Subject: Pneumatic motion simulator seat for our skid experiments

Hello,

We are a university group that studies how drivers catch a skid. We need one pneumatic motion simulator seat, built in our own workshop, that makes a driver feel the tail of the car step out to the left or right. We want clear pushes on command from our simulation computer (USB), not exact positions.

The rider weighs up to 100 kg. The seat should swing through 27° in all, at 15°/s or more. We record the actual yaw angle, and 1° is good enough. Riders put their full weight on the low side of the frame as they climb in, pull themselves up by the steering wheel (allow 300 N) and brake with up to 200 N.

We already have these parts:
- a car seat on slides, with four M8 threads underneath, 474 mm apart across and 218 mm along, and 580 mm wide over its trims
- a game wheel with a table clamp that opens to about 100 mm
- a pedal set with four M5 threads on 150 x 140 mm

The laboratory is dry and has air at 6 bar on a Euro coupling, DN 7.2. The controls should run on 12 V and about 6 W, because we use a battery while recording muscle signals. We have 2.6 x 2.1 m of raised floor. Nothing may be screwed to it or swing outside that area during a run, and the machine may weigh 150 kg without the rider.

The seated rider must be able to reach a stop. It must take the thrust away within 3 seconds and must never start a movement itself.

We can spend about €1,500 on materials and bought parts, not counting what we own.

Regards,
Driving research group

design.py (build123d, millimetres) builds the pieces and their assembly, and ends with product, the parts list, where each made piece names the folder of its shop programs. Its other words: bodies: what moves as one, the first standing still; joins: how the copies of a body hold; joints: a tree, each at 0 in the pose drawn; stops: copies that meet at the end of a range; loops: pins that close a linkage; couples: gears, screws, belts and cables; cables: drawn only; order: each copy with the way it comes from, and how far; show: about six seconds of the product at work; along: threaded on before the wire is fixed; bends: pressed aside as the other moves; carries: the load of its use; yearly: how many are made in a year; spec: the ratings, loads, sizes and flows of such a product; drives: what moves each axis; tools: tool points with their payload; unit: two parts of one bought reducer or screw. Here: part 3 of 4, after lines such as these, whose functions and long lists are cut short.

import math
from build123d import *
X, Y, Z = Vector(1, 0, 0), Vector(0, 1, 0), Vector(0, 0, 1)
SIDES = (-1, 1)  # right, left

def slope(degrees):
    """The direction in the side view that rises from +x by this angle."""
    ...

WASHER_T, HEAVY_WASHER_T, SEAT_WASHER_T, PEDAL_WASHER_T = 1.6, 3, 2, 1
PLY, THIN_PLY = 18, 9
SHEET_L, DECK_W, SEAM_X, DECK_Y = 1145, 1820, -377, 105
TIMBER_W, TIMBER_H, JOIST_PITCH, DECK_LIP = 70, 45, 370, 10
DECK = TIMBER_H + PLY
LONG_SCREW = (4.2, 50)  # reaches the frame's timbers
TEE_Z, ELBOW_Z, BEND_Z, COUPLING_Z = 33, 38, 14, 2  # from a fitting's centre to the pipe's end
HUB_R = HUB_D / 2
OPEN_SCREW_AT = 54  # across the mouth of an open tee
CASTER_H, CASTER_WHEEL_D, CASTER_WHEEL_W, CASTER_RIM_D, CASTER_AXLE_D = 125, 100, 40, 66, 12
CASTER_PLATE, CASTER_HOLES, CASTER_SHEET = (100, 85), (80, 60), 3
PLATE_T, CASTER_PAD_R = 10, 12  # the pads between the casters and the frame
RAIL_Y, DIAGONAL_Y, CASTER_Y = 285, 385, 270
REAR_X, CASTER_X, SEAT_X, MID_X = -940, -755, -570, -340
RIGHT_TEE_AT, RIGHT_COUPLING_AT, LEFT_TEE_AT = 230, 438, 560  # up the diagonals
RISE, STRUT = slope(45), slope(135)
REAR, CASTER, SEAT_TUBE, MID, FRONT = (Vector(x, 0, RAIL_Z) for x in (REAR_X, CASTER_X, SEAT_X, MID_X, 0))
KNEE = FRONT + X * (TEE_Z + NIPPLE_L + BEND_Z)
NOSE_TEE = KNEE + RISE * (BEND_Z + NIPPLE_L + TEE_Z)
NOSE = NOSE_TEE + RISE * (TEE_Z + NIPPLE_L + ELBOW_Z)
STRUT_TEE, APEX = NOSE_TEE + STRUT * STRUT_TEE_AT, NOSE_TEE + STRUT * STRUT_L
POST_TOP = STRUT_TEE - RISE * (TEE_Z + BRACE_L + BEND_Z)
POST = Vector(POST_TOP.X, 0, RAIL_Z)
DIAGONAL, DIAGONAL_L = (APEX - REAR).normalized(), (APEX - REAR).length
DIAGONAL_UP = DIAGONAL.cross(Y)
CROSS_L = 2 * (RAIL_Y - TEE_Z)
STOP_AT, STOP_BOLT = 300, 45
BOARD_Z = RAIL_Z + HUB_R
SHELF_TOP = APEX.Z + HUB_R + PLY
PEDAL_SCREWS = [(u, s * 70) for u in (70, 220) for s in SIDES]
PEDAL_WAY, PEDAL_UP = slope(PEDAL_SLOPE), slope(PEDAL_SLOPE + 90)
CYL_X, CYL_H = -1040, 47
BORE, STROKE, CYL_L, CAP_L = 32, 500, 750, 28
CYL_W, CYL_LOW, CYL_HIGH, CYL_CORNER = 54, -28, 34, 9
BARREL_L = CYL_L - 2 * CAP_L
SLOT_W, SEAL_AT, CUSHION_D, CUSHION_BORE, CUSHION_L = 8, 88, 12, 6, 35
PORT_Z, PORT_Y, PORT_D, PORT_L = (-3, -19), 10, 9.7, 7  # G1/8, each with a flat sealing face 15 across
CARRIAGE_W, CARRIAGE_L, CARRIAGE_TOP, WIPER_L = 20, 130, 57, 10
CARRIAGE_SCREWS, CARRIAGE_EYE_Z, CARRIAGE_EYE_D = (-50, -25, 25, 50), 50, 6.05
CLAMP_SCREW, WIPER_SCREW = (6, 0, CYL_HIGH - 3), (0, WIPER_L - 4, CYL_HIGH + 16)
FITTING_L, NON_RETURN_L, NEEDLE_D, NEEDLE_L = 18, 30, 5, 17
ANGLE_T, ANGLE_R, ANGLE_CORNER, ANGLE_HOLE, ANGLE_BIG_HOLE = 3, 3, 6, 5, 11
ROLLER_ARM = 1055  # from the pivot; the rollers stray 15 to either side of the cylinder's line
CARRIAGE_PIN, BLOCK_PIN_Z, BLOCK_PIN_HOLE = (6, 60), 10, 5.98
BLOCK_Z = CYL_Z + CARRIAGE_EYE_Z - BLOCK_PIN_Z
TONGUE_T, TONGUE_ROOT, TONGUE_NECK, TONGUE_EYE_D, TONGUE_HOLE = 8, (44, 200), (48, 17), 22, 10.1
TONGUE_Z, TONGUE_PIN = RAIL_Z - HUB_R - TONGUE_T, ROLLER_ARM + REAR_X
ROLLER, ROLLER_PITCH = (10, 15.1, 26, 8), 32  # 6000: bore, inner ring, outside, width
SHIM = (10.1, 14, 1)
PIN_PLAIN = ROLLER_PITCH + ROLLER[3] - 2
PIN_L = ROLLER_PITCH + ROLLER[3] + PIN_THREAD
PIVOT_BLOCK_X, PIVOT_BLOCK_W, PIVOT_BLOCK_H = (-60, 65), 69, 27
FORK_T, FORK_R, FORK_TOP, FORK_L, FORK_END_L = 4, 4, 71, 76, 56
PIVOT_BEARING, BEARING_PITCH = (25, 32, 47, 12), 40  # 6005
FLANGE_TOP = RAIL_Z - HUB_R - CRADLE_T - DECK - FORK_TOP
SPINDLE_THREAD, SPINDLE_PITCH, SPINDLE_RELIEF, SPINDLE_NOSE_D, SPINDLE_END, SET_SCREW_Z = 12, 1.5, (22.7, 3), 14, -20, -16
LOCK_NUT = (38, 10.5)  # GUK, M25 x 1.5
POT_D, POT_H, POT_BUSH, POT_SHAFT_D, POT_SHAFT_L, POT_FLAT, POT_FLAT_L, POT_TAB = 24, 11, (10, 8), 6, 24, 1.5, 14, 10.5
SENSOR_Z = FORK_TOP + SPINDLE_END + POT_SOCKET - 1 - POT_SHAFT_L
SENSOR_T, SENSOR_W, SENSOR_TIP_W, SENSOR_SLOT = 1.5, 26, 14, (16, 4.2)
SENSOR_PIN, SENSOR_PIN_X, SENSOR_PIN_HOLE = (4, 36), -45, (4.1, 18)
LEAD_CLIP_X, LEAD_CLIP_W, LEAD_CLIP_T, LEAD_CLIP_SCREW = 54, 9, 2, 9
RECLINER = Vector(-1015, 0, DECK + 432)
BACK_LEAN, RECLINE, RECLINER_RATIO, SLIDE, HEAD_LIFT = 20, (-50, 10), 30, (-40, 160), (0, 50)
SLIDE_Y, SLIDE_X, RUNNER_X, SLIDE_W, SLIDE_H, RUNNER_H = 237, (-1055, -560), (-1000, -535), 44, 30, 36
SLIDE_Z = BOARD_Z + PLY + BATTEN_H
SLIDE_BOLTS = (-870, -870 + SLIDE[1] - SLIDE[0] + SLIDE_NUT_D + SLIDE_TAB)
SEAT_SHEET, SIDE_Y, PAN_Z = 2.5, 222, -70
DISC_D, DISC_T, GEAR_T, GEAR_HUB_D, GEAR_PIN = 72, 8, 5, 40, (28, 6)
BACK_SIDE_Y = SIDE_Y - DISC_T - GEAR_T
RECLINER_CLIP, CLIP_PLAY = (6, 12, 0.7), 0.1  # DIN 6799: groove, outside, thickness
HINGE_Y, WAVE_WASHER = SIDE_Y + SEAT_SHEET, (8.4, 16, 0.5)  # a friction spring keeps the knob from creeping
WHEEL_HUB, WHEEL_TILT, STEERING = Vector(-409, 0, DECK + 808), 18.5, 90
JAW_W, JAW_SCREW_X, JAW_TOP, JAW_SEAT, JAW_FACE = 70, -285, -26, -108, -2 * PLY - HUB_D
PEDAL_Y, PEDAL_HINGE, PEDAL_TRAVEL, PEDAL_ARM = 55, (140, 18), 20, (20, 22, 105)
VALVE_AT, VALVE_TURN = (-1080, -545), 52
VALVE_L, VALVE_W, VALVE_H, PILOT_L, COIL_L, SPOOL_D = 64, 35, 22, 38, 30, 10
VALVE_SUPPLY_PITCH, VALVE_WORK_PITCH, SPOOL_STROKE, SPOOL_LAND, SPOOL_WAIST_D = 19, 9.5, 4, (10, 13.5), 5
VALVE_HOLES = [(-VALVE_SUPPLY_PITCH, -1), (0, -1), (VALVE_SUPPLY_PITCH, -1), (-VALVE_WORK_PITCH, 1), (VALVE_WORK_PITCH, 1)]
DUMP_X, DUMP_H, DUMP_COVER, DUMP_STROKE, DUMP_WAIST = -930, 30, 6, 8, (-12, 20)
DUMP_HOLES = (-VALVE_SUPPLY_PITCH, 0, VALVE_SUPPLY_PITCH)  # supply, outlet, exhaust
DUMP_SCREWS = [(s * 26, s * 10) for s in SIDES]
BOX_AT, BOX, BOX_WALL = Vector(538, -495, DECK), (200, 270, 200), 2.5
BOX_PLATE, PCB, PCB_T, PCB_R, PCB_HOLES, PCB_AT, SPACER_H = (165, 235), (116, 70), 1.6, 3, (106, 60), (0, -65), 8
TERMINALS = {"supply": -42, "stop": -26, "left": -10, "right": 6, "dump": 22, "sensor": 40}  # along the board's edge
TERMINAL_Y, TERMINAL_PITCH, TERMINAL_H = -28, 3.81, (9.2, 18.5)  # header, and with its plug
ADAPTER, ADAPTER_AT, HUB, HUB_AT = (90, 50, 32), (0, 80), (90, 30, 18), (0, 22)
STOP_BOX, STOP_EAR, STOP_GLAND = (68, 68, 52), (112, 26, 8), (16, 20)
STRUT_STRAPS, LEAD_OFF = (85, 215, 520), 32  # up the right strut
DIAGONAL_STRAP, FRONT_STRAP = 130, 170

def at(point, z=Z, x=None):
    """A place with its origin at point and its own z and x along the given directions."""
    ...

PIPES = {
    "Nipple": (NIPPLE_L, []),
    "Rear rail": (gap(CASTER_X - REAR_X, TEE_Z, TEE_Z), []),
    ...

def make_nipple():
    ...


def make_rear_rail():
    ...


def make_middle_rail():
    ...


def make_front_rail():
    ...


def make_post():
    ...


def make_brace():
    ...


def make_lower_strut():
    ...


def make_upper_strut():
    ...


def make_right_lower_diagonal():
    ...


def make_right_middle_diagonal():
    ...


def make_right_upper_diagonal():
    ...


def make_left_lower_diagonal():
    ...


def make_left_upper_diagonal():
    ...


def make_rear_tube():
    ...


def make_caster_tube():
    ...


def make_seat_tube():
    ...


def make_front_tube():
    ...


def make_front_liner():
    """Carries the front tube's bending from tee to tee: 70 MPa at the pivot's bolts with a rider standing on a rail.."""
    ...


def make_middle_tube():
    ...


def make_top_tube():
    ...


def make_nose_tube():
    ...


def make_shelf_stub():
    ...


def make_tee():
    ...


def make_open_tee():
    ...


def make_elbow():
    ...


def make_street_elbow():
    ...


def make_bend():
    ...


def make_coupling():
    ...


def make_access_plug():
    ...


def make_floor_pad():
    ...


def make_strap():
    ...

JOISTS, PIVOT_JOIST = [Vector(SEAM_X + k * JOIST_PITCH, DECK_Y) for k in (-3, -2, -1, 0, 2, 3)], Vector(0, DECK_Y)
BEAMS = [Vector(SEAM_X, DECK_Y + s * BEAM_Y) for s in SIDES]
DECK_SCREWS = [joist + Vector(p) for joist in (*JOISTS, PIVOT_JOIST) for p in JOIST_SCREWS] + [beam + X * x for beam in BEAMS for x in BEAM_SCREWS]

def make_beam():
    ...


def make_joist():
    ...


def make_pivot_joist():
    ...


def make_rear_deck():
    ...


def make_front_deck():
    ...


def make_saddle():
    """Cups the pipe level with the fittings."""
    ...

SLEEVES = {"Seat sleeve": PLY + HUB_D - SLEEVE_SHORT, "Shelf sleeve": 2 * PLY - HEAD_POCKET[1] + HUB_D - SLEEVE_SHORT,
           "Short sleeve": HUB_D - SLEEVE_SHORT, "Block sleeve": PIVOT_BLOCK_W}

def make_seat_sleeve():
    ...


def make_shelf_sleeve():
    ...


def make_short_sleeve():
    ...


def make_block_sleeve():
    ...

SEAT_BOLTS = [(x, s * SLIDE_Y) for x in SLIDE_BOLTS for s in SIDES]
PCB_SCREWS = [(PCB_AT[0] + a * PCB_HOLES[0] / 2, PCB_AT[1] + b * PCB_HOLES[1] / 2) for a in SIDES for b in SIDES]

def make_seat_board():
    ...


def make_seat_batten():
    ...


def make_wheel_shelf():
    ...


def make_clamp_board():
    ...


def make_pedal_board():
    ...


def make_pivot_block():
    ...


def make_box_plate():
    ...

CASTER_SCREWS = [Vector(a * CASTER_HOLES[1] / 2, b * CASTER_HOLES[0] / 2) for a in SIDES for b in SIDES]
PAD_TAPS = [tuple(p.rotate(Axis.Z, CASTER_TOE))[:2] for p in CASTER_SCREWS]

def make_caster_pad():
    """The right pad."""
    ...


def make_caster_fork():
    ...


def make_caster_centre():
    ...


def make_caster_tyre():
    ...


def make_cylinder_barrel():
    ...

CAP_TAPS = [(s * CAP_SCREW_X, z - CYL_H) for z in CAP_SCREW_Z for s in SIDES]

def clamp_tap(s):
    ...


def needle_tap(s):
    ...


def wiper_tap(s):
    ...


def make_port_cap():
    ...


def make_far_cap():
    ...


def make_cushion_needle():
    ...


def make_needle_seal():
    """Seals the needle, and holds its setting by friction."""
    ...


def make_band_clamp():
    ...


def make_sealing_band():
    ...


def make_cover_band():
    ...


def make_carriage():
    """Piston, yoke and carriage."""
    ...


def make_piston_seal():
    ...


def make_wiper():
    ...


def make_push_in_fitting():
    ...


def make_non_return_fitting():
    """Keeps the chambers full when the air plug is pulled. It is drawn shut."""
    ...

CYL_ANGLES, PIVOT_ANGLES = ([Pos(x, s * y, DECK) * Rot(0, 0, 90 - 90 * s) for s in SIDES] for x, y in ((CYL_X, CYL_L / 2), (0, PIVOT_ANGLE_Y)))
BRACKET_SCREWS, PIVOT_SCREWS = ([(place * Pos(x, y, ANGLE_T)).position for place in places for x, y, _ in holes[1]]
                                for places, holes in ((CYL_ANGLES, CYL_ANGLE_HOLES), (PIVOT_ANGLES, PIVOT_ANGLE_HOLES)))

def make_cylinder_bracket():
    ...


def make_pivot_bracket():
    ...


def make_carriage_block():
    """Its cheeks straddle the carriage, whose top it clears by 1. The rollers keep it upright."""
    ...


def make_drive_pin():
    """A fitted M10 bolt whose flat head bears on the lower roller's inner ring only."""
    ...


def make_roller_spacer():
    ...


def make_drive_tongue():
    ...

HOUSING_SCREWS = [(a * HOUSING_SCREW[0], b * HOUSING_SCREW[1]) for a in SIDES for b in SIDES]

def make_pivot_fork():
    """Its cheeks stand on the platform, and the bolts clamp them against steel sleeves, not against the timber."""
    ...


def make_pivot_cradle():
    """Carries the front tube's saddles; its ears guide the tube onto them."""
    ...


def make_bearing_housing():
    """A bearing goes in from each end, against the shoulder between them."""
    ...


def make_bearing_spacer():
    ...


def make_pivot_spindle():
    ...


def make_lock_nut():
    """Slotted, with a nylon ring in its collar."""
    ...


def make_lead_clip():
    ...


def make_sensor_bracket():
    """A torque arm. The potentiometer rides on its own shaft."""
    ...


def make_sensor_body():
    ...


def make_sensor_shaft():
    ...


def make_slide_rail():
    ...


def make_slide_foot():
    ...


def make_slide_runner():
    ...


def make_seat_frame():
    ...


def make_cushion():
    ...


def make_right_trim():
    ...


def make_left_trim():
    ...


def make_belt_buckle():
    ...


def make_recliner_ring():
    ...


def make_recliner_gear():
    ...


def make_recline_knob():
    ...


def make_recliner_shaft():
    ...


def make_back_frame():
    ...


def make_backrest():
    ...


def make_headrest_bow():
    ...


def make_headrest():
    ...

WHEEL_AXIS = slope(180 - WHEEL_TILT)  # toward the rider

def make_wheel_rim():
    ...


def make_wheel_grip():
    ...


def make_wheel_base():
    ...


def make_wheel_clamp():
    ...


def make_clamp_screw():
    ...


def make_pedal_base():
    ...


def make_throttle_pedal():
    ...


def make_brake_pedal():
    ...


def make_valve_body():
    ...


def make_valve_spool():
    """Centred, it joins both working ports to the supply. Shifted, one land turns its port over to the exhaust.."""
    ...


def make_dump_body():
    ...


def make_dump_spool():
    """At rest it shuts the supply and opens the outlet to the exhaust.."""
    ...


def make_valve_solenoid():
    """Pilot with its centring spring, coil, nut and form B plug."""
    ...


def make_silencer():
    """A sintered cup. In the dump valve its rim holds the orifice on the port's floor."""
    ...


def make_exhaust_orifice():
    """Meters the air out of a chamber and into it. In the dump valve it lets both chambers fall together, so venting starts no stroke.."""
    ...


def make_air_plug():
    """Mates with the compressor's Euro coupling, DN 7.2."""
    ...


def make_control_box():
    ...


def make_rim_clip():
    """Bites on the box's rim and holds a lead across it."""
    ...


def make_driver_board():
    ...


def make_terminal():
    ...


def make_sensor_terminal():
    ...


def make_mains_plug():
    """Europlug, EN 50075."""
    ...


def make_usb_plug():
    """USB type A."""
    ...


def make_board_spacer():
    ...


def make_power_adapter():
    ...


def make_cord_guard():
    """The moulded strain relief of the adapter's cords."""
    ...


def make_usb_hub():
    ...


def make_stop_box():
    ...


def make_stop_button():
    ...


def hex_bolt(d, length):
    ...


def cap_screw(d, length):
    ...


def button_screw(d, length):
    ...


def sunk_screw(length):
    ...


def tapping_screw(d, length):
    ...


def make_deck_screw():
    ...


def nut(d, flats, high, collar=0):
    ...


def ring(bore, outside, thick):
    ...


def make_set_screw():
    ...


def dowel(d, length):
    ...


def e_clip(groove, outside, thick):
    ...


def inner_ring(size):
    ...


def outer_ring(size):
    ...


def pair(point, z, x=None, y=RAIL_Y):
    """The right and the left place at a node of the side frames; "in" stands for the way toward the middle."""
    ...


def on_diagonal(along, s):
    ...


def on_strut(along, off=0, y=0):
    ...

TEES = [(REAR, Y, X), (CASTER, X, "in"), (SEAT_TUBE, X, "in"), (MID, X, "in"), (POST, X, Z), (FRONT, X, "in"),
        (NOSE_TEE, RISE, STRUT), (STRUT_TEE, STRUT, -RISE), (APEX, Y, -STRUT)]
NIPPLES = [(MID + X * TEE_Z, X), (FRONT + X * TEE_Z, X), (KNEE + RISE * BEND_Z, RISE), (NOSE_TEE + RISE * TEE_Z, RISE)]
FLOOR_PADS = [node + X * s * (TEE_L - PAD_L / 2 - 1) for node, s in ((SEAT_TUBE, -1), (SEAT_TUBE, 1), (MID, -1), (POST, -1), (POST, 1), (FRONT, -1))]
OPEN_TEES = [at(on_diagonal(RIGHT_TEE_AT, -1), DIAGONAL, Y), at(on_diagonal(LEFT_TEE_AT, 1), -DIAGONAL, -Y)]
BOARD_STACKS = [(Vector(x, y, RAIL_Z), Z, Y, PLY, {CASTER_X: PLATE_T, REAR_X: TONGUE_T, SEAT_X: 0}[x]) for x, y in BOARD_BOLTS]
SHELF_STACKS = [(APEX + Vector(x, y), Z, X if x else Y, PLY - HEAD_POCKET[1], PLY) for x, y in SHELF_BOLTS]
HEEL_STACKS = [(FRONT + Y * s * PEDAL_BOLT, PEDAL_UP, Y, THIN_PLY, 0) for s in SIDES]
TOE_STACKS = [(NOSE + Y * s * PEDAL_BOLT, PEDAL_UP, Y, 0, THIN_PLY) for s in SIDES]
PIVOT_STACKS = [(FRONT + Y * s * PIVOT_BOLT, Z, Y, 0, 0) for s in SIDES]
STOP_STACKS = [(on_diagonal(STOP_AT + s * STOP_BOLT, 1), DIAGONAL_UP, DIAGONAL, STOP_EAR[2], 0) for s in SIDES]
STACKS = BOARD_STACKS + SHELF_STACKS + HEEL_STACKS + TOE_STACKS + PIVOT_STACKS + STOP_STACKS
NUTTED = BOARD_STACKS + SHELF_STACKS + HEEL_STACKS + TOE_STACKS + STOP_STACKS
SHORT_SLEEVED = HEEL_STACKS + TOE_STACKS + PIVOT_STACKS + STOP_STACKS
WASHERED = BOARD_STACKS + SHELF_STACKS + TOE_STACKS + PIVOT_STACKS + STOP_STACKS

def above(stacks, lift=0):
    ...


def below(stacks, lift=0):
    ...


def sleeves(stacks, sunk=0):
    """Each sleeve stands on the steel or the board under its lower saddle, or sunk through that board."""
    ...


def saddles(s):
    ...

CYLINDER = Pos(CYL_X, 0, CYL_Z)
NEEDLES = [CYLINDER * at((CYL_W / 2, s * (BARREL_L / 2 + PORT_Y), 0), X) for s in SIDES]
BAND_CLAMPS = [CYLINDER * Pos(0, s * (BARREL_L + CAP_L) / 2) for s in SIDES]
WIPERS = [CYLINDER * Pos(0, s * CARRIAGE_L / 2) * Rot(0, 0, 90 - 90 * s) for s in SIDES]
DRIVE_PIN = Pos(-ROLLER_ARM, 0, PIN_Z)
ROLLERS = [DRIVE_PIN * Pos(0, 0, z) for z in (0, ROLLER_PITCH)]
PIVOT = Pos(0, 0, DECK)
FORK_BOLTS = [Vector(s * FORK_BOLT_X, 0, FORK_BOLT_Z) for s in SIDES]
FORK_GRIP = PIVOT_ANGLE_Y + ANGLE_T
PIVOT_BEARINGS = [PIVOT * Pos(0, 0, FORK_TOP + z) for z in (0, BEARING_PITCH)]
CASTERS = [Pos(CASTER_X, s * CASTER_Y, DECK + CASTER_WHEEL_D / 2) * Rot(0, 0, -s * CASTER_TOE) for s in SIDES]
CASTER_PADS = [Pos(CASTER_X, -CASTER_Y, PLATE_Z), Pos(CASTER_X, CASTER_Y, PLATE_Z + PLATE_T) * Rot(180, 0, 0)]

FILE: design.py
CASTER_SCREW_PLACES = [place * Pos(p.X, p.Y, CASTER_H - CASTER_WHEEL_D / 2 - CASTER_SHEET) * Rot(180, 0, 0) for place in CASTERS for p in CASTER_SCREWS]
SEAT = Pos(RECLINER)
BACK = SEAT * Rot(0, -BACK_LEAN, 0)
SLIDES = [Pos(0, s * SLIDE_Y, SLIDE_Z) for s in SIDES]
SHELF = Pos(0, 0, SHELF_TOP)
WHEEL = at(WHEEL_HUB, WHEEL_AXIS, -Y)
PEDAL_BOARD = at(FRONT + PEDAL_UP * HUB_R, PEDAL_UP, PEDAL_WAY)
PEDAL_SET = PEDAL_BOARD * Pos(0, 0, THIN_PLY)
PEDALS = [(PEDAL_SET * Pos(PEDAL_HINGE[0], s * PEDAL_Y, PEDAL_HINGE[1])).position for s in SIDES]
VALVE = Pos(*VALVE_AT, DECK + VALVE_H / 2) * Rot(0, 0, VALVE_TURN)
CAP_PORTS = [CYLINDER * at((-CYL_W / 2, -BARREL_L / 2 - PORT_Y, z), -X) for z in PORT_Z]
VALVE_PORTS = [VALVE * at((s * VALVE_WORK_PITCH, VALVE_W / 2, 0), Y) for s in SIDES] + [VALVE * at((0, -VALVE_W / 2, 0), -Y)]
EXHAUSTS = [VALVE * at((s * VALVE_SUPPLY_PITCH, -VALVE_W / 2, 0), -Y) for s in SIDES]
SOLENOIDS = [VALVE * Pos(s * VALVE_L / 2, 0) * Rot(0, 90 - 90 * s, 0) for s in SIDES]
DUMP = Pos(DUMP_X, BEAMS[0].Y - (TIMBER_W + VALVE_W) / 2, TIMBER_H / 2) * Rot(180, 0, 0)
DUMP_IN, DUMP_OUT, DUMP_EXHAUST = (DUMP * at((x, VALVE_W / 2, 0), Y) for x in DUMP_HOLES)
AIR_PLUG = at((DUMP_X - 50, -1030, 7), -Y, X)
MAINS_PLUG, USB_PLUG = (Pos(920, BOX_AT.Y + y) * Rot(0, 0, 90) for _, y in (ADAPTER_AT, HUB_AT))
RIM_X, RIM_Y = ((size - BOX_WALL) / 2 for size in BOX[:2])
RIM_CLIPS = {name: at(BOX_AT + Vector(x, y, BOX[2]), Z, inward) for name, (x, y, inward) in {
    **{name: (TERMINALS[name], -RIM_Y, Y) for name in ("left", "right", "dump", "sensor")}, "stop": (TERMINALS["stop"], RIM_Y, -Y),
    "wheel": (-RIM_X, -95, X), "mains": (RIM_X, ADAPTER_AT[1], -X), "computer": (RIM_X, HUB_AT[1], -X)}.items()}
BOX_FLOOR = Pos(BOX_AT + Z * (BOX_WALL + PLY))
BOARD = BOX_FLOOR * Pos(*PCB_AT, SPACER_H)
TERMINAL_PLACES = {name: BOARD * Pos(x, TERMINAL_Y, PCB_T) for name, x in TERMINALS.items()}
STOP = at(on_diagonal(STOP_AT, 1) + DIAGONAL_UP * HUB_R, DIAGONAL_UP, DIAGONAL)
STRAPS = [*(at(on_strut(along), -STRUT, RISE) for along in reversed(STRUT_STRAPS)), at(on_diagonal(DIAGONAL_STRAP, 1), -DIAGONAL, DIAGONAL_UP),
          *(at((a + b) / 2 + Y * RAIL_Y, X, Y) for a, b in ((REAR, CASTER), (SEAT_TUBE, MID), (POST, FRONT))), at(FRONT + Y * FRONT_STRAP, -Y, -Z)]


def copies(piece, places):
    return [place * piece for place in places]


if __name__ == "__main__":
    tee, coupling, saddle = make_tee(), make_coupling(), make_saddle()
    assembly = Compound(children=[
        *copies(make_beam(), [Pos(p) for p in BEAMS]),  # Beam
        *copies(make_joist(), [Pos(p) for p in JOISTS]),  # Joist
        Pos(PIVOT_JOIST) * make_pivot_joist(),  # Pivot joist-1
        Pos(SEAM_X - SHEET_L / 2, DECK_Y, TIMBER_H) * make_rear_deck(),  # Rear deck-1
        Pos(SEAM_X + SHEET_L / 2, DECK_Y, TIMBER_H) * make_front_deck(),  # Front deck-1
        *copies(make_deck_screw(), [at(p, -Z) for p in DECK_SCREWS]),  # Deck screw

        *copies(tee, [place for node in TEES for place in pair(*node)] + [at(MID, Y, Z), at(APEX, Y, X)]),  # Tee
        *copies(make_open_tee(), OPEN_TEES),  # Open tee
        *copies(make_bend(), pair(KNEE, -X, Z) + pair(POST_TOP, -Z, X)),  # Bend
        *copies(make_elbow(), pair(NOSE, -RISE, "in")),  # Elbow
        *copies(make_street_elbow(), pair(REAR, DIAGONAL, "in", DIAGONAL_Y) + pair(APEX, -DIAGONAL, "in", DIAGONAL_Y)),  # Street elbow
        *copies(coupling, [at(on_diagonal(RIGHT_COUPLING_AT, -1), DIAGONAL), at(NOSE, Y)]),  # Coupling
        Pos(MID + Z * TEE_Z) * make_access_plug(),  # Access plug-1
        *copies(make_nipple(), [place for node in NIPPLES for place in pair(*node)]),  # Nipple
        *copies(make_rear_rail(), pair(REAR + X * TEE_Z, X) + pair(CASTER + X * TEE_Z, X)),  # Rear rail
        *copies(make_middle_rail(), pair(SEAT_TUBE + X * TEE_Z, X)),  # Middle rail
        *copies(make_front_rail(), pair(POST + X * TEE_Z, X)),  # Front rail
        *copies(make_post(), pair(POST + Z * TEE_Z, Z)),  # Post
        *copies(make_brace(), pair(POST_TOP + RISE * BEND_Z, RISE)),  # Brace
        *copies(make_lower_strut(), pair(NOSE_TEE + STRUT * TEE_Z, STRUT)),  # Lower strut
        *copies(make_upper_strut(), pair(STRUT_TEE + STRUT * TEE_Z, STRUT)),  # Upper strut
        at(on_diagonal(ELBOW_Z, -1), DIAGONAL) * make_right_lower_diagonal(),  # Right lower diagonal-1
        at(on_diagonal(RIGHT_TEE_AT + TEE_Z, -1), DIAGONAL) * make_right_middle_diagonal(),  # Right middle diagonal-1
        at(on_diagonal(RIGHT_COUPLING_AT + COUPLING_Z, -1), DIAGONAL) * make_right_upper_diagonal(),  # Right upper diagonal-1
        at(on_diagonal(ELBOW_Z, 1), DIAGONAL, DIAGONAL_UP) * make_left_lower_diagonal(),  # Left lower diagonal-1
        at(on_diagonal(LEFT_TEE_AT + TEE_Z, 1), DIAGONAL) * make_left_upper_diagonal(),  # Left upper diagonal-1
        at(REAR - Y * CROSS_L / 2, Y, Z) * make_rear_tube(),  # Rear tube-1
        at(CASTER - Y * CROSS_L / 2, Y, Z) * make_caster_tube(),  # Caster tube-1
        at(SEAT_TUBE - Y * CROSS_L / 2, Y, Z) * make_seat_tube(),  # Seat tube-1
        at(FRONT - Y * CROSS_L / 2, Y, Z) * make_front_tube(),  # Front tube-1
        at(FRONT - Y * CROSS_L / 2, Y, Z) * make_front_liner(),  # Front liner-1
        *copies(make_middle_tube(), [at(MID + Y * s * TEE_Z, Y * s) for s in SIDES]),  # Middle tube
        *copies(make_top_tube(), [at(APEX + Y * s * TEE_Z, Y * s, Z) for s in SIDES]),  # Top tube
        *copies(make_nose_tube(), [at(NOSE + Y * s * COUPLING_Z, Y * s, PEDAL_UP) for s in SIDES]),  # Nose tube
        at(APEX + X * TEE_Z, X, Z) * make_shelf_stub(),  # Shelf stub-1
        *copies(cap_screw(5, 65), [place * at((OPEN_SCREW_AT, HUB_R, 0), Y) for place in OPEN_TEES]),  # Tee screw
        *copies(nut(5, 8, 4.7, 1.5), [place * at((OPEN_SCREW_AT, -HUB_R, 0), -Y) for place in OPEN_TEES]),  # Tee nut
        *copies(make_floor_pad(), [place for point in FLOOR_PADS for place in pair(point, Z, X)]),  # Floor pad
        *copies(make_strap(), STRAPS),  # Strap

        *copies(saddle, saddles(1) + saddles(-1)),  # Saddle
        *copies(make_seat_sleeve(), sleeves(BOARD_STACKS)),  # Seat sleeve
        *copies(make_shelf_sleeve(), sleeves(SHELF_STACKS, PLY)),  # Shelf sleeve
        *copies(make_short_sleeve(), sleeves(SHORT_SLEEVED)),  # Short sleeve
        Pos(0, 0, BOARD_Z) * make_seat_board(),  # Seat board-1
        *copies(make_seat_batten(), [Pos(0, s * SLIDE_Y, BOARD_Z + PLY) for s in SIDES]),  # Seat batten
        Pos(APEX + Z * HUB_R) * make_wheel_shelf(),  # Wheel shelf-1
        Pos(APEX - Z * (HUB_R + PLY)) * make_clamp_board(),  # Clamp board-1
        PEDAL_BOARD * make_pedal_board(),  # Pedal board-1
        *copies(hex_bolt(6, 100), above(BOARD_STACKS[:6] + SHELF_STACKS, HEAVY_WASHER_T) + [PIVOT * at(p - Y * FORK_GRIP, -Y) for p in FORK_BOLTS]),  # Long bolt
        *copies(hex_bolt(6, 90), above(BOARD_STACKS[6:], HEAVY_WASHER_T)),  # Middle bolt
        *copies(hex_bolt(6, 80), above(TOE_STACKS + STOP_STACKS, HEAVY_WASHER_T)),  # Short bolt
        *copies(sunk_screw(80), above(HEEL_STACKS)),  # Heel bolt
        *copies(hex_bolt(6, 70), above(PIVOT_STACKS, HEAVY_WASHER_T)),  # Flange bolt
        *copies(ring(6.4, 17, HEAVY_WASHER_T), above(WASHERED)),  # Heavy washer
        *copies(ring(6.4, 18, WASHER_T), below(NUTTED)),  # Washer
        *copies(nut(6, 10, 5.2, 1.8), below(NUTTED, WASHER_T) + [PIVOT * at(p + Y * FORK_GRIP, Y) for p in FORK_BOLTS]),  # Nut

        *copies(make_caster_pad(), CASTER_PADS),  # Caster pad
        *copies(make_caster_fork(), CASTERS),  # Caster fork
        *copies(make_caster_centre(), CASTERS),  # Caster centre
        *copies(make_caster_tyre(), CASTERS),  # Caster tyre
        *copies(cap_screw(8, 12), CASTER_SCREW_PLACES),  # Caster screw
        Pos(REAR_X, 0, TONGUE_Z) * make_drive_tongue(),  # Drive tongue-1
        DRIVE_PIN * make_drive_pin(),  # Drive pin-1
        *copies(inner_ring(ROLLER), ROLLERS),  # Roller inner ring
        *copies(outer_ring(ROLLER), ROLLERS),  # Roller outer ring
        *copies(ring(*SHIM), [place * Pos(0, 0, ROLLER[3]) for place in ROLLERS]),  # Roller shim
        Pos(-ROLLER_ARM, 0, TONGUE_Z + TONGUE_T) * make_roller_spacer(),  # Roller spacer-1
        ROLLERS[1] * Pos(0, 0, ROLLER[3] + SHIM[2]) * nut(10, 16, 8.4, 3),  # Pin nut-1

        CYLINDER * make_cylinder_barrel(),  # Cylinder barrel-1
        CYLINDER * Pos(0, -BARREL_L / 2) * make_port_cap(),  # Port cap-1
        CYLINDER * Pos(0, BARREL_L / 2) * make_far_cap(),  # Far cap-1
        *copies(make_cushion_needle(), NEEDLES),  # Cushion needle
        *copies(make_needle_seal(), NEEDLES),  # Needle seal
        *copies(make_band_clamp(), BAND_CLAMPS),  # Band clamp
        CYLINDER * make_sealing_band(),  # Sealing band-1
        CYLINDER * make_cover_band(),  # Cover band-1
        CYLINDER * make_carriage(),  # Carriage-1
        *copies(make_piston_seal(), [CYLINDER * at(Y * s * SEAL_AT, Y * s) for s in SIDES]),  # Piston seal
        *copies(make_wiper(), WIPERS),  # Wiper
        *copies(cap_screw(3, 12), [place * Pos(CLAMP_SCREW) for place in BAND_CLAMPS] + [place * at(WIPER_SCREW, Y) for place in WIPERS]),  # Cylinder screw
        *copies(make_cylinder_bracket(), CYL_ANGLES),  # Cylinder bracket
        *copies(cap_screw(4, 10), [place * at((x, ANGLE_T, z + CYL_H), Y) for place in CYL_ANGLES for x, z in CAP_TAPS]),  # Cap screw
        *copies(tapping_screw(4.2, 19), [Pos(p) for p in BRACKET_SCREWS]),  # Bracket screw
        Pos(CYL_X, 0, BLOCK_Z) * make_carriage_block(),  # Carriage block-1
        CYLINDER * at((-CARRIAGE_PIN[1] / 2, 0, CARRIAGE_EYE_Z), X) * dowel(*CARRIAGE_PIN),  # Carriage pin-1

        PIVOT * make_pivot_block(),  # Pivot block-1
        *copies(make_block_sleeve(), [PIVOT * at(p - Y * PIVOT_BLOCK_W / 2, Y) for p in FORK_BOLTS]),  # Block sleeve
        *copies(make_pivot_bracket(), PIVOT_ANGLES),  # Pivot bracket
        *copies(tapping_screw(*LONG_SCREW), [Pos(p) for p in PIVOT_SCREWS] + [DUMP * at((x, VALVE_W / 2, z), Y) for x, z in DUMP_SCREWS]),  # Long screw
        PIVOT * make_pivot_fork(),  # Pivot fork-1
        PIVOT * Pos(0, 0, FORK_TOP) * make_bearing_housing(),  # Bearing housing-1
        *copies(cap_screw(5, 16), [PIVOT * at((x, y, FORK_TOP - FORK_T), -Z) for x, y in HOUSING_SCREWS]),  # Housing screw
        *copies(outer_ring(PIVOT_BEARING), PIVOT_BEARINGS),  # Pivot outer ring
        *copies(inner_ring(PIVOT_BEARING), PIVOT_BEARINGS),  # Pivot inner ring
        PIVOT_BEARINGS[0] * Pos(0, 0, PIVOT_BEARING[3]) * make_bearing_spacer(),  # Bearing spacer-1
        PIVOT * Pos(0, 0, FORK_TOP) * make_pivot_spindle(),  # Pivot spindle-1
        PIVOT * Pos(0, 0, FORK_TOP) * make_lock_nut(),  # Lock nut-1
        PIVOT * Pos(0, 0, FORK_TOP + FLANGE_TOP) * make_pivot_cradle(),  # Pivot cradle-1
        PIVOT * Pos(0, 0, SENSOR_Z) * make_sensor_bracket(),  # Sensor bracket-1
        PIVOT * Pos(SENSOR_PIN_X, 0, PIVOT_BLOCK_H - SENSOR_PIN_HOLE[1]) * dowel(*SENSOR_PIN),  # Sensor pin-1
        PIVOT * Pos(LEAD_CLIP_X, 0, PIVOT_BLOCK_H) * make_lead_clip(),  # Lead clip-1
        PIVOT * Pos(LEAD_CLIP_X, LEAD_CLIP_SCREW, PIVOT_BLOCK_H + LEAD_CLIP_T) * tapping_screw(3.5, 19),  # Sensor screw-1
        PIVOT * Pos(0, 0, SENSOR_Z) * make_sensor_body(),  # Sensor body-1
        PIVOT * Pos(0, 0, SENSOR_Z) * make_sensor_shaft(),  # Sensor shaft-1
        PIVOT * Pos(0, 0, SENSOR_Z + SENSOR_T) * nut(POT_BUSH[0], 16, 5),  # Sensor nut-1
        PIVOT * at((POT_FLAT + 5, 0, FORK_TOP + SET_SCREW_Z), X) * make_set_screw(),  # Set screw-1

        *copies(make_slide_rail(), SLIDES),  # Slide rail
        *copies(make_slide_foot(), SLIDES),  # Slide foot
        *copies(make_slide_runner(), SLIDES),  # Slide runner
        SEAT * make_seat_frame(),  # Seat frame-1
        SEAT * make_cushion(),  # Cushion-1
        SEAT * make_right_trim(),  # Right trim-1
        SEAT * make_left_trim(),  # Left trim-1
        SEAT * make_belt_buckle(),  # Belt buckle-1
        *copies(make_recliner_ring(), [BACK * Pos(0, s * (SIDE_Y - DISC_T / 2)) for s in SIDES]),  # Recliner ring

        *copies(make_recliner_gear(), [BACK * Pos(0, s * BACK_SIDE_Y) * Rot(0, 0, 90 - 90 * s) for s in SIDES]),  # Recliner gear
        SEAT * make_recline_knob(),  # Recline knob-1
        SEAT * make_recliner_shaft(),  # Recliner shaft-1
        SEAT * at(Y * -HINGE_Y, -Y) * ring(*WAVE_WASHER),  # Wave washer-1
        BACK * at(Y * HINGE_Y, Y, X) * e_clip(*RECLINER_CLIP),  # Recliner clip-1
        BACK * make_back_frame(),  # Back frame-1
        BACK * make_backrest(),  # Backrest-1
        SEAT * make_headrest_bow(),  # Headrest bow-1
        SEAT * make_headrest(),  # Headrest-1
        *copies(ring(8.4, 24, SEAT_WASHER_T), [at((x, y, BOARD_Z), -Z) for x, y in SEAT_BOLTS]),  # Seat washer
        *copies(hex_bolt(8, 50), [at((x, y, BOARD_Z - SEAT_WASHER_T), -Z) for x, y in SEAT_BOLTS]),  # Seat bolt

        SHELF * make_wheel_base(),  # Wheel base-1
        SHELF * make_wheel_clamp(),  # Wheel clamp-1
        SHELF * Pos(JAW_SCREW_X, 0, JAW_SEAT) * make_clamp_screw(),  # Clamp screw-1
        WHEEL * make_wheel_rim(),  # Wheel rim-1
        *copies(make_wheel_grip(), [WHEEL, WHEEL * Rot(0, 180, 0)]),  # Wheel grip
        PEDAL_SET * make_pedal_base(),  # Pedal base-1
        Pos(PEDALS[0]) * make_throttle_pedal(),  # Throttle pedal-1
        Pos(PEDALS[1]) * make_brake_pedal(),  # Brake pedal-1
        *copies(ring(5.3, 10, PEDAL_WASHER_T), [PEDAL_BOARD * at((u, y, 0), -Z) for u, y in PEDAL_SCREWS]),  # Pedal washer
        *copies(button_screw(5, 20), [PEDAL_BOARD * at((u, y, -PEDAL_WASHER_T), -Z) for u, y in PEDAL_SCREWS]),  # Pedal screw

        VALVE * make_valve_body(),  # Valve body-1
        VALVE * make_valve_spool(),  # Valve spool-1
        *copies(make_valve_solenoid(), SOLENOIDS),  # Valve solenoid
        DUMP * make_dump_body(),  # Dump body-1
        DUMP * make_dump_spool(),  # Dump spool-1
        DUMP * Pos(VALVE_L / 2, 0) * make_valve_solenoid(),  # Dump solenoid-1
        *copies(make_exhaust_orifice(), [place * Pos(0, 0, -PORT_L) for place in CAP_PORTS + [DUMP_EXHAUST]]),  # Exhaust orifice
        *copies(make_silencer(), EXHAUSTS + [DUMP_EXHAUST]),  # Silencer
        *copies(make_push_in_fitting(), CAP_PORTS + VALVE_PORTS + [DUMP_OUT]),  # Push-in fitting
        DUMP_IN * make_non_return_fitting(),  # Non-return fitting-1
        AIR_PLUG * make_air_plug(),  # Air plug-1

        Pos(BOX_AT) * make_control_box(),  # Control box-1
        *copies(make_rim_clip(), RIM_CLIPS.values()),  # Rim clip
        Pos(BOX_AT + Z * BOX_WALL) * make_box_plate(),  # Box plate-1
        *copies(make_board_spacer(), [BOX_FLOOR * Pos(x, y) for x, y in PCB_SCREWS]),  # Board spacer
        BOARD * make_driver_board(),  # Driver board-1
        *copies(make_terminal(), [place for name, place in TERMINAL_PLACES.items() if name != "sensor"]),  # Terminal
        TERMINAL_PLACES["sensor"] * make_sensor_terminal(),  # Sensor terminal-1
        *copies(tapping_screw(2.9, 22), [BOX_FLOOR * Pos(x, y, SPACER_H + PCB_T) for x, y in PCB_SCREWS]),  # Board screw
        BOX_FLOOR * Pos(*ADAPTER_AT) * make_power_adapter(),  # Power adapter-1
        *copies(make_cord_guard(), [BOX_FLOOR * Pos(*ADAPTER_AT) * at((s * ADAPTER[0] / 2, 0, ADAPTER[2] / 2), X * s) for s in SIDES]),  # Cord guard
        BOX_FLOOR * Pos(*HUB_AT) * make_usb_hub(),  # USB hub-1
        MAINS_PLUG * make_mains_plug(),  # Mains plug-1
        USB_PLUG * make_usb_plug(),  # USB plug-1
        STOP * make_stop_box(),  # Stop box-1
        STOP * Pos(0, 0, STOP_BOX[2]) * make_stop_button(),  # Stop button-1
    ])

# ---------------------------------------------------------------- product

def named(piece, *numbers):
    return [f"{piece}-{n}" for n in numbers]


def every(piece, count):
    return named(piece, *range(1, count + 1))


def made(folder, material, finish):
    return {"folder": folder, "material": material, "finish": finish}


def bought(name, finish, material, grams, threads=()):
    return {"bought": name, "finish": finish, "material": material, "grams": grams, **({"threads": list(threads)} if threads else {})}


def thread(d, pitch, start, end, male=False):
    return {"male": male, "d": d, "pitch": pitch, "from": list(start), "to": list(end)}


def port_threads(holes):
    return [thread(PORT_D, 0.907, (x, s * VALVE_W / 2, 0), (x, s * (VALVE_W / 2 - PORT_L), 0)) for x, s in holes]


def cap_threads(s):
    return [thread(3, 0.5, *clamp_tap(s)), thread(NEEDLE_D, 0.5, *needle_tap(s))]


BLACK, DECK_GREY, TRIM_GREY, PLASTIC, ZINC = "#17191c paint", "#b0b3ae paint", "#2a2d32 plastic", "#1e1f22 plastic", "zinc steel"
CAR_SEAT = "car seat with latching slides, self-locking planetary recliner and headrest"
CYLINDER_UNIT = "rodless air cylinder, bore 32, stroke 500, 8 bar, cushioned"
VALVE_UNIT = "5/3 solenoid valve G1/8, pressure centre, two coils 12 V 2.5 W"
DUMP_UNIT = "3/2 soft-start and dump valve G1/8, normally closed, coil 12 V 2.5 W"
CASTER_UNIT = "rigid castor 100 x 40, 200 kg"
WHEEL_UNIT = "USB game wheel with table clamp, 5 V"
PEDAL_UNIT = "game pedal set, two sprung pedals"
SENSOR_UNIT = "potentiometer 10k linear, 6 mm flatted shaft"
ADAPTER_UNIT = "mains adapter, 12 V 2 A output"
STOP_UNIT = "emergency stop switch in a flanged box, latching, normally closed, 24 V 6 A"

PIECES = {
    **{name: made(name.lower().replace(" ", "_"), "PVC", BLACK) for name in PIPES},
    **{name: made(name.lower().replace(" ", "_"), "mild steel S235", "blackened steel") for name in SLEEVES},
    "Front liner": made("front_liner", "aluminium 6061-T6", "aluminium"),
    "Beam": made("beam", "pine", "#7a4a26 paint"),
    "Joist": made("joist", "pine", "pine"),
    "Pivot joist": made("pivot_joist", "pine", "pine"),
    "Rear deck": made("rear_deck", "plywood", DECK_GREY),
    "Front deck": made("front_deck", "plywood", DECK_GREY),
    "Saddle": made("saddle", "PETG", PLASTIC),
    "Seat board": made("seat_board", "plywood", "oak"),  # oak-faced, like the shelf
    "Seat batten": made("seat_batten", "pine", "pine"),
    "Wheel shelf": made("wheel_shelf", "plywood", "oak"),
    "Clamp board": made("clamp_board", "plywood", "plywood"),
    "Pedal board": made("pedal_board", "plywood", "plywood"),
    "Box plate": made("box_plate", "plywood", "plywood"),
    "Pivot block": made("pivot_block", "pine", "pine"),
    "Caster pad": {**made("caster_pad", "mild steel S235", BLACK), "threads": [thread(8, 1.25, (x, y, 0), (x, y, PLATE_T)) for x, y in PAD_TAPS]},
    "Drive tongue": made("drive_tongue", "mild steel S235", "blackened steel"),
    "Carriage block": made("carriage_block", "aluminium 7075-T6", "aluminium"),
    "Drive pin": {**made("drive_pin", "steel C45", "blackened steel"), "threads": [thread(10, 1.5, Z * PIN_PLAIN, Z * PIN_L, True)]},
    "Roller spacer": made("roller_spacer", "steel C45", "blackened steel"),
    "Bearing spacer": made("bearing_spacer", "steel C45", "blackened steel"),
    "Exhaust orifice": made("exhaust_orifice", "brass C360", "brass"),
    "Cylinder bracket": made("cylinder_bracket", "galvanised steel DX51D", ZINC),
    "Pivot bracket": made("pivot_bracket", "galvanised steel DX51D", ZINC),
    "Pivot fork": made("pivot_fork", "galvanised steel DX51D", ZINC),
    "Pivot cradle": made("pivot_cradle", "galvanised steel DX51D", ZINC),
    "Sensor bracket": made("sensor_bracket", "galvanised steel DX51D", ZINC),
    "Bearing housing": made("bearing_housing", "aluminium 6061-T6", "aluminium"),
    "Pivot spindle": made("pivot_spindle", "steel C45", "blackened steel"),
    "Driver board": made("driver_board", "FR4", "green"),

    "Tee": bought("PVC solvent-weld tee 50", BLACK, "PVC", 150),
    "Open tee": bought("PVC solvent-weld tee 50, cross-drilled branch", BLACK, "PVC", 150),  # a plain tee that the builder drills
    "Bend": bought("PVC solvent-weld bend 50, 45 degrees", BLACK, "PVC", 85),
    "Elbow": bought("PVC solvent-weld elbow 50, 90 degrees", BLACK, "PVC", 115),
    "Street elbow": bought("PVC solvent-weld elbow 50, socket and spigot", BLACK, "PVC", 105),
    "Coupling": bought("PVC solvent-weld coupling 50", BLACK, "PVC", 60),
    "Access plug": bought("PVC access plug 50 with screw lid", BLACK, "PVC", 55),
    "Floor pad": bought("self-adhesive felt pad 30 x 22", "#3a3a3a felt", "felt", 1),
    "Strap": bought("hook-and-loop cable strap 25 mm", "#141416 fabric", "fabric", 4),

    "Caster fork": bought(CASTER_UNIT, ZINC, "steel", 440),
    "Caster centre": bought(CASTER_UNIT, "aluminium", "aluminium", 210),
    "Caster tyre": bought(CASTER_UNIT, "#3a3530 plastic", "TPU", 195),

    "Cylinder barrel": bought(CYLINDER_UNIT, "aluminium", "aluminium", 2200),
    "Port cap": bought(CYLINDER_UNIT, "aluminium", "aluminium", 190, [thread(4, 0.7, (x, -CAP_L, z), (x, 10 - CAP_L, z)) for x, z in CAP_TAPS]
                       + [thread(PORT_D, 0.907, (-CYL_W / 2, -PORT_Y, z), (PORT_L - CYL_W / 2, -PORT_Y, z)) for z in PORT_Z] + cap_threads(-1)),
    "Far cap": bought(CYLINDER_UNIT, "aluminium", "aluminium", 190, [thread(4, 0.7, (x, CAP_L, z), (x, CAP_L - 10, z)) for x, z in CAP_TAPS]
                      + cap_threads(1)),
    "Cushion needle": bought(CYLINDER_UNIT, "brass", "brass", 2, [thread(NEEDLE_D, 0.5, Z * -3.2, Z * -10, True)]),
    "Needle seal": bought(CYLINDER_UNIT, "black rubber", "rubber NBR", 0.012),
    "Band clamp": bought(CYLINDER_UNIT, "#1e8fe0 plastic", "acetal", 8),
    "Sealing band": {**bought(CYLINDER_UNIT, "#c8a040 plastic", "TPU", 7), "flexible": True},
    "Cover band": {**bought(CYLINDER_UNIT, "#3a3530 plastic", "TPU", 6), "flexible": True},
    "Carriage": bought(CYLINDER_UNIT, "aluminium", "aluminium", 480, [thread(5, 0.8, (0, y, CARRIAGE_TOP), (0, y, CARRIAGE_TOP - 10)) for y in CARRIAGE_SCREWS]
                       + [thread(3, 0.5, *wiper_tap(s)) for s in SIDES]),
    "Piston seal": bought(CYLINDER_UNIT, "black rubber", "rubber NBR", 2),
    "Wiper": bought(CYLINDER_UNIT, PLASTIC, "acetal", 5),
    "Cylinder screw": bought(CYLINDER_UNIT, "steel", "steel", 1, [thread(3, 0.5, Z * 0, Z * -12, True)]),

    "Valve body": bought(VALVE_UNIT, "#e2ddd0 paint", "aluminium", 110, port_threads(VALVE_HOLES)),
    "Valve spool": bought(VALVE_UNIT, "aluminium", "aluminium", 10),
    "Valve solenoid": bought(VALVE_UNIT, PLASTIC, "PA6-GF30", 120),
    "Dump body": bought(DUMP_UNIT, "#e2ddd0 paint", "aluminium", 170, port_threads((x, 1) for x in DUMP_HOLES)),
    "Dump spool": bought(DUMP_UNIT, "aluminium", "aluminium", 8),
    "Dump solenoid": bought(DUMP_UNIT, PLASTIC, "PA6-GF30", 120),
    "Silencer": bought("flush sintered silencer G1/8", "bronze", "sintered bronze", 2, [thread(PORT_D, 0.907, Z * -2, Z * -6, True)]),
    "Push-in fitting": bought("push-in fitting G1/8 for 6 mm tube", "#2a5fd0 plastic", "brass", 9, [thread(PORT_D, 0.907, Z * 0, Z * -6, True)]),
    "Non-return fitting": bought("push-in non-return valve G1/8 for 6 mm tube, flow from tube to thread", "#2a5fd0 plastic", "brass", 18,
                                 [thread(PORT_D, 0.907, Z * 0, Z * -6, True)]),
    "Air plug": bought("Euro quick-coupling plug DN 7.2 for 6 mm tube", "brass", "brass", 20),

    "Slide rail": bought(CAR_SEAT, BLACK, "steel", 950, [thread(8, 1.25, (x, 0, 0), (x, 0, 12)) for x in SLIDE_BOLTS]),
    "Slide foot": bought(CAR_SEAT, "#8d8f8c paint", "steel", 110),
    "Slide runner": bought(CAR_SEAT, BLACK, "steel", 850),
    "Seat frame": bought(CAR_SEAT, BLACK, "steel", 4300),
    "Cushion": bought(CAR_SEAT, "#22252a leather", "foam", 1700),
    "Right trim": bought(CAR_SEAT, TRIM_GREY, "PP", 280),
    "Left trim": bought(CAR_SEAT, TRIM_GREY, "PP", 280),
    "Belt buckle": bought(CAR_SEAT, PLASTIC, "PA6-GF30", 140),
    "Recliner ring": bought(CAR_SEAT, "steel", "steel", 160),
    "Recliner gear": bought(CAR_SEAT, "steel", "steel", 220),
    "Recline knob": bought(CAR_SEAT, PLASTIC, "PA6-GF30", 110),
    "Recliner shaft": bought(CAR_SEAT, "steel", "steel", 205),
    "Back frame": bought(CAR_SEAT, BLACK, "steel", 2500),
    "Backrest": bought(CAR_SEAT, "#22252a leather", "foam", 2300),
    "Headrest bow": bought(CAR_SEAT, "chrome", "steel", 330),
    "Headrest": bought(CAR_SEAT, "#2b2d31 fabric", "foam", 450),

    "Wheel base": bought(WHEEL_UNIT, PLASTIC, "ABS", 900, [thread(10, 1.5, (JAW_SCREW_X, 0, JAW_TOP), (JAW_SCREW_X, 0, 10))]),
    "Wheel clamp": bought(WHEEL_UNIT, PLASTIC, "ABS", 190),
    "Clamp screw": bought(WHEEL_UNIT, "#6a6c70 plastic", "steel", 90, [thread(10, 1.5, Z * 0, Z * -JAW_SEAT, True)]),
    "Wheel rim": bought(WHEEL_UNIT, "#26282c plastic", "ABS", 450),
    "Wheel grip": bought(WHEEL_UNIT, "#d8323a rubber", "TPE", 70),
    "Pedal base": bought(PEDAL_UNIT, TRIM_GREY, "ABS", 650, [thread(5, 0.8, (u, y, 0), (u, y, 12)) for u, y in PEDAL_SCREWS]),
    "Throttle pedal": bought(PEDAL_UNIT, PLASTIC, "ABS", 70),
    "Brake pedal": bought(PEDAL_UNIT, PLASTIC, "ABS", 75),

    "Sensor body": bought(SENSOR_UNIT, ZINC, "steel", 14, [thread(POT_BUSH[0], 0.75, Z * 0, Z * POT_BUSH[1], True)]),
    "Sensor shaft": bought(SENSOR_UNIT, "aluminium", "aluminium", 3),
    "Stop box": bought(STOP_UNIT, "#e8c020 plastic", "PC", 140),
    "Stop button": bought(STOP_UNIT, "#c0281e plastic", "PA6", 25),
    "Control box": bought("open storage box 200 x 270 x 200", "#1250c8 plastic", "PP", 480),
    "Power adapter": bought(ADAPTER_UNIT, PLASTIC, "PC", 160),
    "Cord guard": bought(ADAPTER_UNIT, "black rubber", "TPE", 0.6),
    "USB hub": bought("USB hub, 5 V", PLASTIC, "ABS", 35),
    "Mains plug": bought("Europlug on the adapter's cord", PLASTIC, "PVC", 20),
    "USB plug": bought("USB type A plug on the hub's lead", PLASTIC, "PVC", 8),
    "Terminal": bought("pluggable screw terminal, 2 poles, 3.81 pitch, 8 A", "#3f9a55 plastic", "PA6", 2),
    "Sensor terminal": bought("pluggable screw terminal, 3 poles, 3.81 pitch, 8 A", "#3f9a55 plastic", "PA6", 3),
    "Board spacer": bought("nylon spacer 7 x 3.2 x 8", "white plastic", "PA6", 0.3),
    "Rim clip": bought("edge clip with cable tie, for walls of 1 to 3 mm", PLASTIC, "PA6", 1.2),
    "Lead clip": bought("nylon P-clip for a 3.5 mm cable", PLASTIC, "PA6", 0.4),
    "Lock nut": bought("self-locking bearing nut GUK M25 x 1.5", ZINC, "steel", 40, [thread(PIVOT_BEARING[0], SPINDLE_PITCH, Z * 0, Z * -LOCK_NUT[1])]),
    "Roller shim": bought("shim washer 10 x 14 x 1", "steel", "steel", 0.6),
    "Washer": bought("large washer ISO 7093 M6", ZINC, "steel", 2.8),
    "Heavy washer": bought("thick washer DIN 7349 M6", ZINC, "steel", 4.6),  # spans the sleeve's hole
    "Seat washer": bought("large washer ISO 7093 M8", ZINC, "steel", 6.2),

    # The nuts have a nylon ring, and screws in tapped metal go in with thread locker
    **{name: {"bought": standard} for name, standard in {
        "Long bolt": "ISO4017 M6x100", "Middle bolt": "ISO4017 M6x90", "Short bolt": "ISO4017 M6x80", "Flange bolt": "ISO4017 M6x70", "Seat bolt": "ISO4017 M8x50",
        "Heel bolt": "ISO10642 M6x80", "Pedal screw": "ISO7380 M5x20", "Pedal washer": "ISO7089 M5",
        "Nut": "ISO7040 M6", "Pin nut": "ISO7040 M10", "Tee screw": "ISO4762 M5x65", "Tee nut": "ISO7040 M5",
        "Caster screw": "ISO4762 M8x12", "Cap screw": "ISO4762 M4x10", "Housing screw": "ISO4762 M5x16", "Carriage pin": "ISO2338 6x60", "Sensor pin": "ISO2338 4x36",
        "Deck screw": "WOOD 4x60", "Bracket screw": "TAPPING 4.2x19", "Long screw": "TAPPING 4.2x50", "Sensor screw": "TAPPING 3.5x19", "Board screw": "TAPPING 2.9x22",
        "Set screw": "ISO4026 M4x5", "Recliner clip": "DIN6799 6", "Wave washer": "DIN137 M8",
        "Roller inner ring": "BEARING 6000", "Roller outer ring": "BEARING 6000", "Pivot inner ring": "BEARING 6005", "Pivot outer ring": "BEARING 6005"}.items()},
    "Sensor nut": {"bought": "ISO4035 M10x0.75"},
}
PIECES["Pivot spindle"]["threads"] = [thread(PIVOT_BEARING[0], SPINDLE_PITCH, Z * -SPINDLE_RELIEF[1] / 2, Z * -SPINDLE_THREAD, True)]


def put(names, way=None, travel=60):
    step = {"put": [names] if isinstance(names, str) else names}
    return {**step, "from": list(way), "travel": travel} if way is not None else step


def side_frame(k):
    """The runs of pipe and fittings in one side frame (k = 1 right, 2 left), each with the way it grows."""
    def one(piece, role=0):
        return f"{piece}-{2 * role + k}"
    rear, caster, seat, mid, post, front, nose, strut, top = (one("Tee", role) for role in range(len(TEES)))
    return {"rail": ([rear, one("Rear rail"), caster, one("Rear rail", 1), seat, one("Middle rail"), mid, one("Nipple"), post, one("Front rail"), front,
                      one("Nipple", 1), one("Bend")], X),
            "post": ([post, one("Post"), one("Bend", 1)], Z),
            "brace": ([one("Bend", 1), one("Brace"), strut], RISE),
            "nose": ([one("Bend"), one("Nipple", 2), nose, one("Nipple", 3), one("Elbow")], RISE),
            "strut": ([nose, one("Lower strut"), strut, one("Upper strut"), top], STRUT)}


def grown(run, way):
    return [put(name, way) for name in run]


def side_steps(k):
    runs = side_frame(k)
    rail, post, brace, nose, strut = (runs[name][0] for name in ("rail", "post", "brace", "nose", "strut"))
    return [{"group": f"strut {k}", "steps": [put(strut[0]), *grown(strut[1:], STRUT)]},
            {"group": f"side {k}", "steps": [put(rail[0]), *grown(rail[1:], X), *grown(post[1:], Z), put([brace[1], nose[1]], RISE),
                                             put(f"@strut {k}", RISE), *grown(nose[3:], RISE)]}]


CROSS_RUNS = [["Tee-1", "Rear tube-1", "Tee-2"], ["Tee-3", "Caster tube-1", "Tee-4"], ["Tee-5", "Seat tube-1", "Tee-6"], ["Tee-11", "Front tube-1", "Tee-12"],
              ["Tee-7", "Middle tube-1", "Tee-19", "Middle tube-2", "Tee-8"], ["Tee-17", "Top tube-1", "Tee-20", "Top tube-2", "Tee-18"],
              ["Elbow-1", "Nose tube-1", "Coupling-2", "Nose tube-2", "Elbow-2"]]
DIAGONAL_RUNS = [["Tee-1", "Street elbow-1", "Right lower diagonal-1", "Open tee-1", "Right middle diagonal-1", "Coupling-1", "Right upper diagonal-1",
                  "Street elbow-3", "Tee-17"],
                 ["Tee-2", "Street elbow-2", "Left lower diagonal-1", "Open tee-2", "Left upper diagonal-1", "Street elbow-4", "Tee-18"]]
RUNS = [run for k in (1, 2) for run, _ in side_frame(k).values()] + CROSS_RUNS + DIAGONAL_RUNS + [["Tee-19", "Access plug-1"], ["Tee-20", "Shelf stub-1"]]
PAD_TEES = named("Tee", 5, 6, 5, 6, 7, 8, 9, 10, 9, 10, 11, 12)
STRAPPED = ["Upper strut-1", "Lower strut-1", "Lower strut-1", "Left lower diagonal-1", "Rear rail-2", "Middle rail-2", "Front rail-2", "Front tube-1"]
TERMINAL_COPIES = [*every("Terminal", len(TERMINALS) - 1), "Sensor terminal-1"]


def on_stacks(piece, listed, stacks, first=1):
    """The copies of a piece, one for each of the listed bolts, that belong to these bolts."""
    return [f"{piece}-{first + listed.index(stack)}" for stack in stacks]


def upper_saddles(stacks):
    return on_stacks("Saddle", STACKS, stacks)


def lower_saddles(stacks):
    return on_stacks("Saddle", STACKS, stacks, len(STACKS) + 1)


def short_sleeves(stacks):
    return on_stacks("Short sleeve", SHORT_SLEEVED, stacks)


def head_washers(stacks):
    return on_stacks("Heavy washer", WASHERED, stacks)


def nut_steps(stacks):
    down = -stacks[0][1]
    return [put(on_stacks("Washer", NUTTED, stacks), down, 30), put(on_stacks("Nut", NUTTED, stacks), down, 30)]


CYLINDER_CASE = ["Cylinder barrel-1", "Port cap-1", "Far cap-1", *every("Cushion needle", 2), *every("Needle seal", 2), *every("Band clamp", 2),
                 *named("Cylinder screw", 1, 2), "Sealing band-1", "Cover band-1"]
CYLINDER_SLIDE = ["Carriage-1", *every("Piston seal", 2), *every("Wiper", 2), *named("Cylinder screw", 3, 4)]
PEDAL_FIXINGS = every("Pedal washer", 4), every("Pedal screw", 4)
SEAT_RAILS = every("Slide rail", 2) + every("Slide foot", 2)
SEAT_BASE = ["Seat frame-1", *every("Slide runner", 2), "Cushion-1", "Right trim-1", "Left trim-1", "Belt buckle-1", *every("Recliner ring", 2)]
SEAT_BACK = ["Back frame-1", *every("Recliner gear", 2), "Backrest-1"]
SEAT_HEAD = ["Headrest bow-1", "Headrest-1"]
STEERING_WHEEL = ["Wheel rim-1", *every("Wheel grip", 2)]
CASTER_WHEELS = [[f"Caster centre-{k}", f"Caster tyre-{k}"] for k in (1, 2)]
ROLLER_RINGS, PIVOT_RINGS = ([[f"{name} outer ring-{k}", f"{name} inner ring-{k}"] for k in (1, 2)] for name in ("Roller", "Pivot"))
DUMP_FIXINGS = named("Long screw", len(PIVOT_SCREWS) + 1, len(PIVOT_SCREWS) + 2)

ORDER = [
    *side_steps(1), *side_steps(2),
    *({"group": f"diagonal {k}", "steps": [put(run[1]), *grown(run[2:-1], DIAGONAL)]} for k, run in enumerate(DIAGONAL_RUNS, 1)),
    {"group": "sensor", "steps": [put("Sensor bracket-1"), put(["Sensor body-1", "Sensor shaft-1"], -Z, 30), put("Sensor nut-1", Z, 30)]},
    {"group": "pivot", "steps": [
        put("Bearing housing-1"), put(PIVOT_RINGS[0], -Z, 20), put("Bearing spacer-1", Z, 50), put(PIVOT_RINGS[1], Z, 20), put("Pivot spindle-1", Z, 80),
        put("Lock nut-1", -Z, 30), put("Pivot fork-1", -Z), put(every("Housing screw", 4), -Z, 100), put("@sensor", -Z, 80), put("Set screw-1", X, 50)]},
    {"group": "tongue", "steps": [
        put("Drive pin-1"), *(put(names, Z) for names in (ROLLER_RINGS[0], "Roller shim-1", "Drive tongue-1", "Roller spacer-1", ROLLER_RINGS[1], "Roller shim-2", "Pin nut-1"))]},
    # The boards are the frame's jigs: each drilled cross tube is bolted to its board first, so it can't be cemented at a wrong roll
    {"group": "seat bed", "steps": [
        put("Seat board-1"), put(every("Seat sleeve", len(BOARD_STACKS)), -Z, 30), put(upper_saddles(BOARD_STACKS), -Z, 70),
        put(["Rear tube-1", "Caster tube-1", "Seat tube-1"], -Z, 70), put(lower_saddles(BOARD_STACKS), -Z, 30), put(head_washers(BOARD_STACKS), Z, 20),
        put(every("Long bolt", 6) + every("Middle bolt", 2), Z, 110), put(every("Caster pad", 2), -Z), put("@tongue", -Z, 90), *nut_steps(BOARD_STACKS)]},
    {"group": "nose", "steps": [put("Coupling-2"), put("Nose tube-1", -Y), put("Nose tube-2", Y)]},
    {"group": "pedal bed", "steps": [
        put("Front tube-1"), put("Front liner-1", Y, CROSS_L + 10), put(upper_saddles(HEEL_STACKS), PEDAL_UP, 30), put(lower_saddles(HEEL_STACKS), -PEDAL_UP, 30),
        put(short_sleeves(HEEL_STACKS), PEDAL_UP, 70), put("Pedal board-1", PEDAL_UP), put(every("Heel bolt", 2), PEDAL_UP, 90), *nut_steps(HEEL_STACKS),
        *(put(names, PEDAL_UP, 90) for names in (lower_saddles(TOE_STACKS), "@nose", upper_saddles(TOE_STACKS), short_sleeves(TOE_STACKS),
                                                 head_washers(TOE_STACKS), every("Short bolt", 2))), *nut_steps(TOE_STACKS)]},
    {"group": "shelf bed", "steps": [
        put("Tee-20"), put("Top tube-1", -Y), put("Top tube-2", Y), put("Shelf stub-1", X), put(upper_saddles(SHELF_STACKS), Z, 30), put(lower_saddles(SHELF_STACKS), -Z, 30),
        put("Wheel shelf-1", Z), put(every("Shelf sleeve", len(SHELF_STACKS)), Z, 100), put(head_washers(SHELF_STACKS), Z, 20), put(named("Long bolt", 7, 8, 9), Z, 120),
        put("Clamp board-1", -Z), *nut_steps(SHELF_STACKS)]},
    # The three beds hold six of the seven pipe ends in place for the second side, which closes dry first and then with a slow-setting cement
    {"group": "cockpit", "steps": [
        put("@side 1"), *grown(["@seat bed", "@pedal bed", "@shelf bed", *CROSS_RUNS[4][1:-1]], Y),
        put("@side 2", Y), put("@diagonal 1", -Y), put("@diagonal 2", Y), put("Access plug-1", Z),
        put(every("Tee screw", 2), DIAGONAL_UP, 80), put(every("Tee nut", 2), -DIAGONAL_UP, 20), put(every("Floor pad", len(PAD_TEES)), -Z, 20),
        *(put([f"Caster fork-{k}", *wheel], -Z) for k, wheel in enumerate(CASTER_WHEELS, 1)), put(every("Caster screw", 8), -Z, 130),
        put(every("Seat batten", 2), Z), put(SEAT_RAILS + SEAT_BASE + SEAT_BACK + SEAT_HEAD, Z, 400),
        put("Wave washer-1", -Y), put(["Recliner shaft-1", "Recline knob-1"], -Y, 520), put("Recliner clip-1", -slope(BACK_LEAN), 110),
        put(every("Seat washer", 4), -Z, 20), put(every("Seat bolt", 4), -Z, 70),
        put(["Wheel base-1", "Wheel clamp-1", "Clamp screw-1", *STEERING_WHEEL], -X, 200),
        put(upper_saddles(STOP_STACKS), DIAGONAL_UP, 50), put(lower_saddles(STOP_STACKS), -DIAGONAL_UP, 50),
        put(short_sleeves(STOP_STACKS), DIAGONAL_UP, 70), put(["Stop box-1", "Stop button-1"], DIAGONAL_UP),
        put(head_washers(STOP_STACKS), DIAGONAL_UP, 60), put(named("Short bolt", 3, 4), DIAGONAL_UP, 130), *nut_steps(STOP_STACKS),
        {"put": every("Strap", len(STRAPS)), "in_place": "tied"}]},
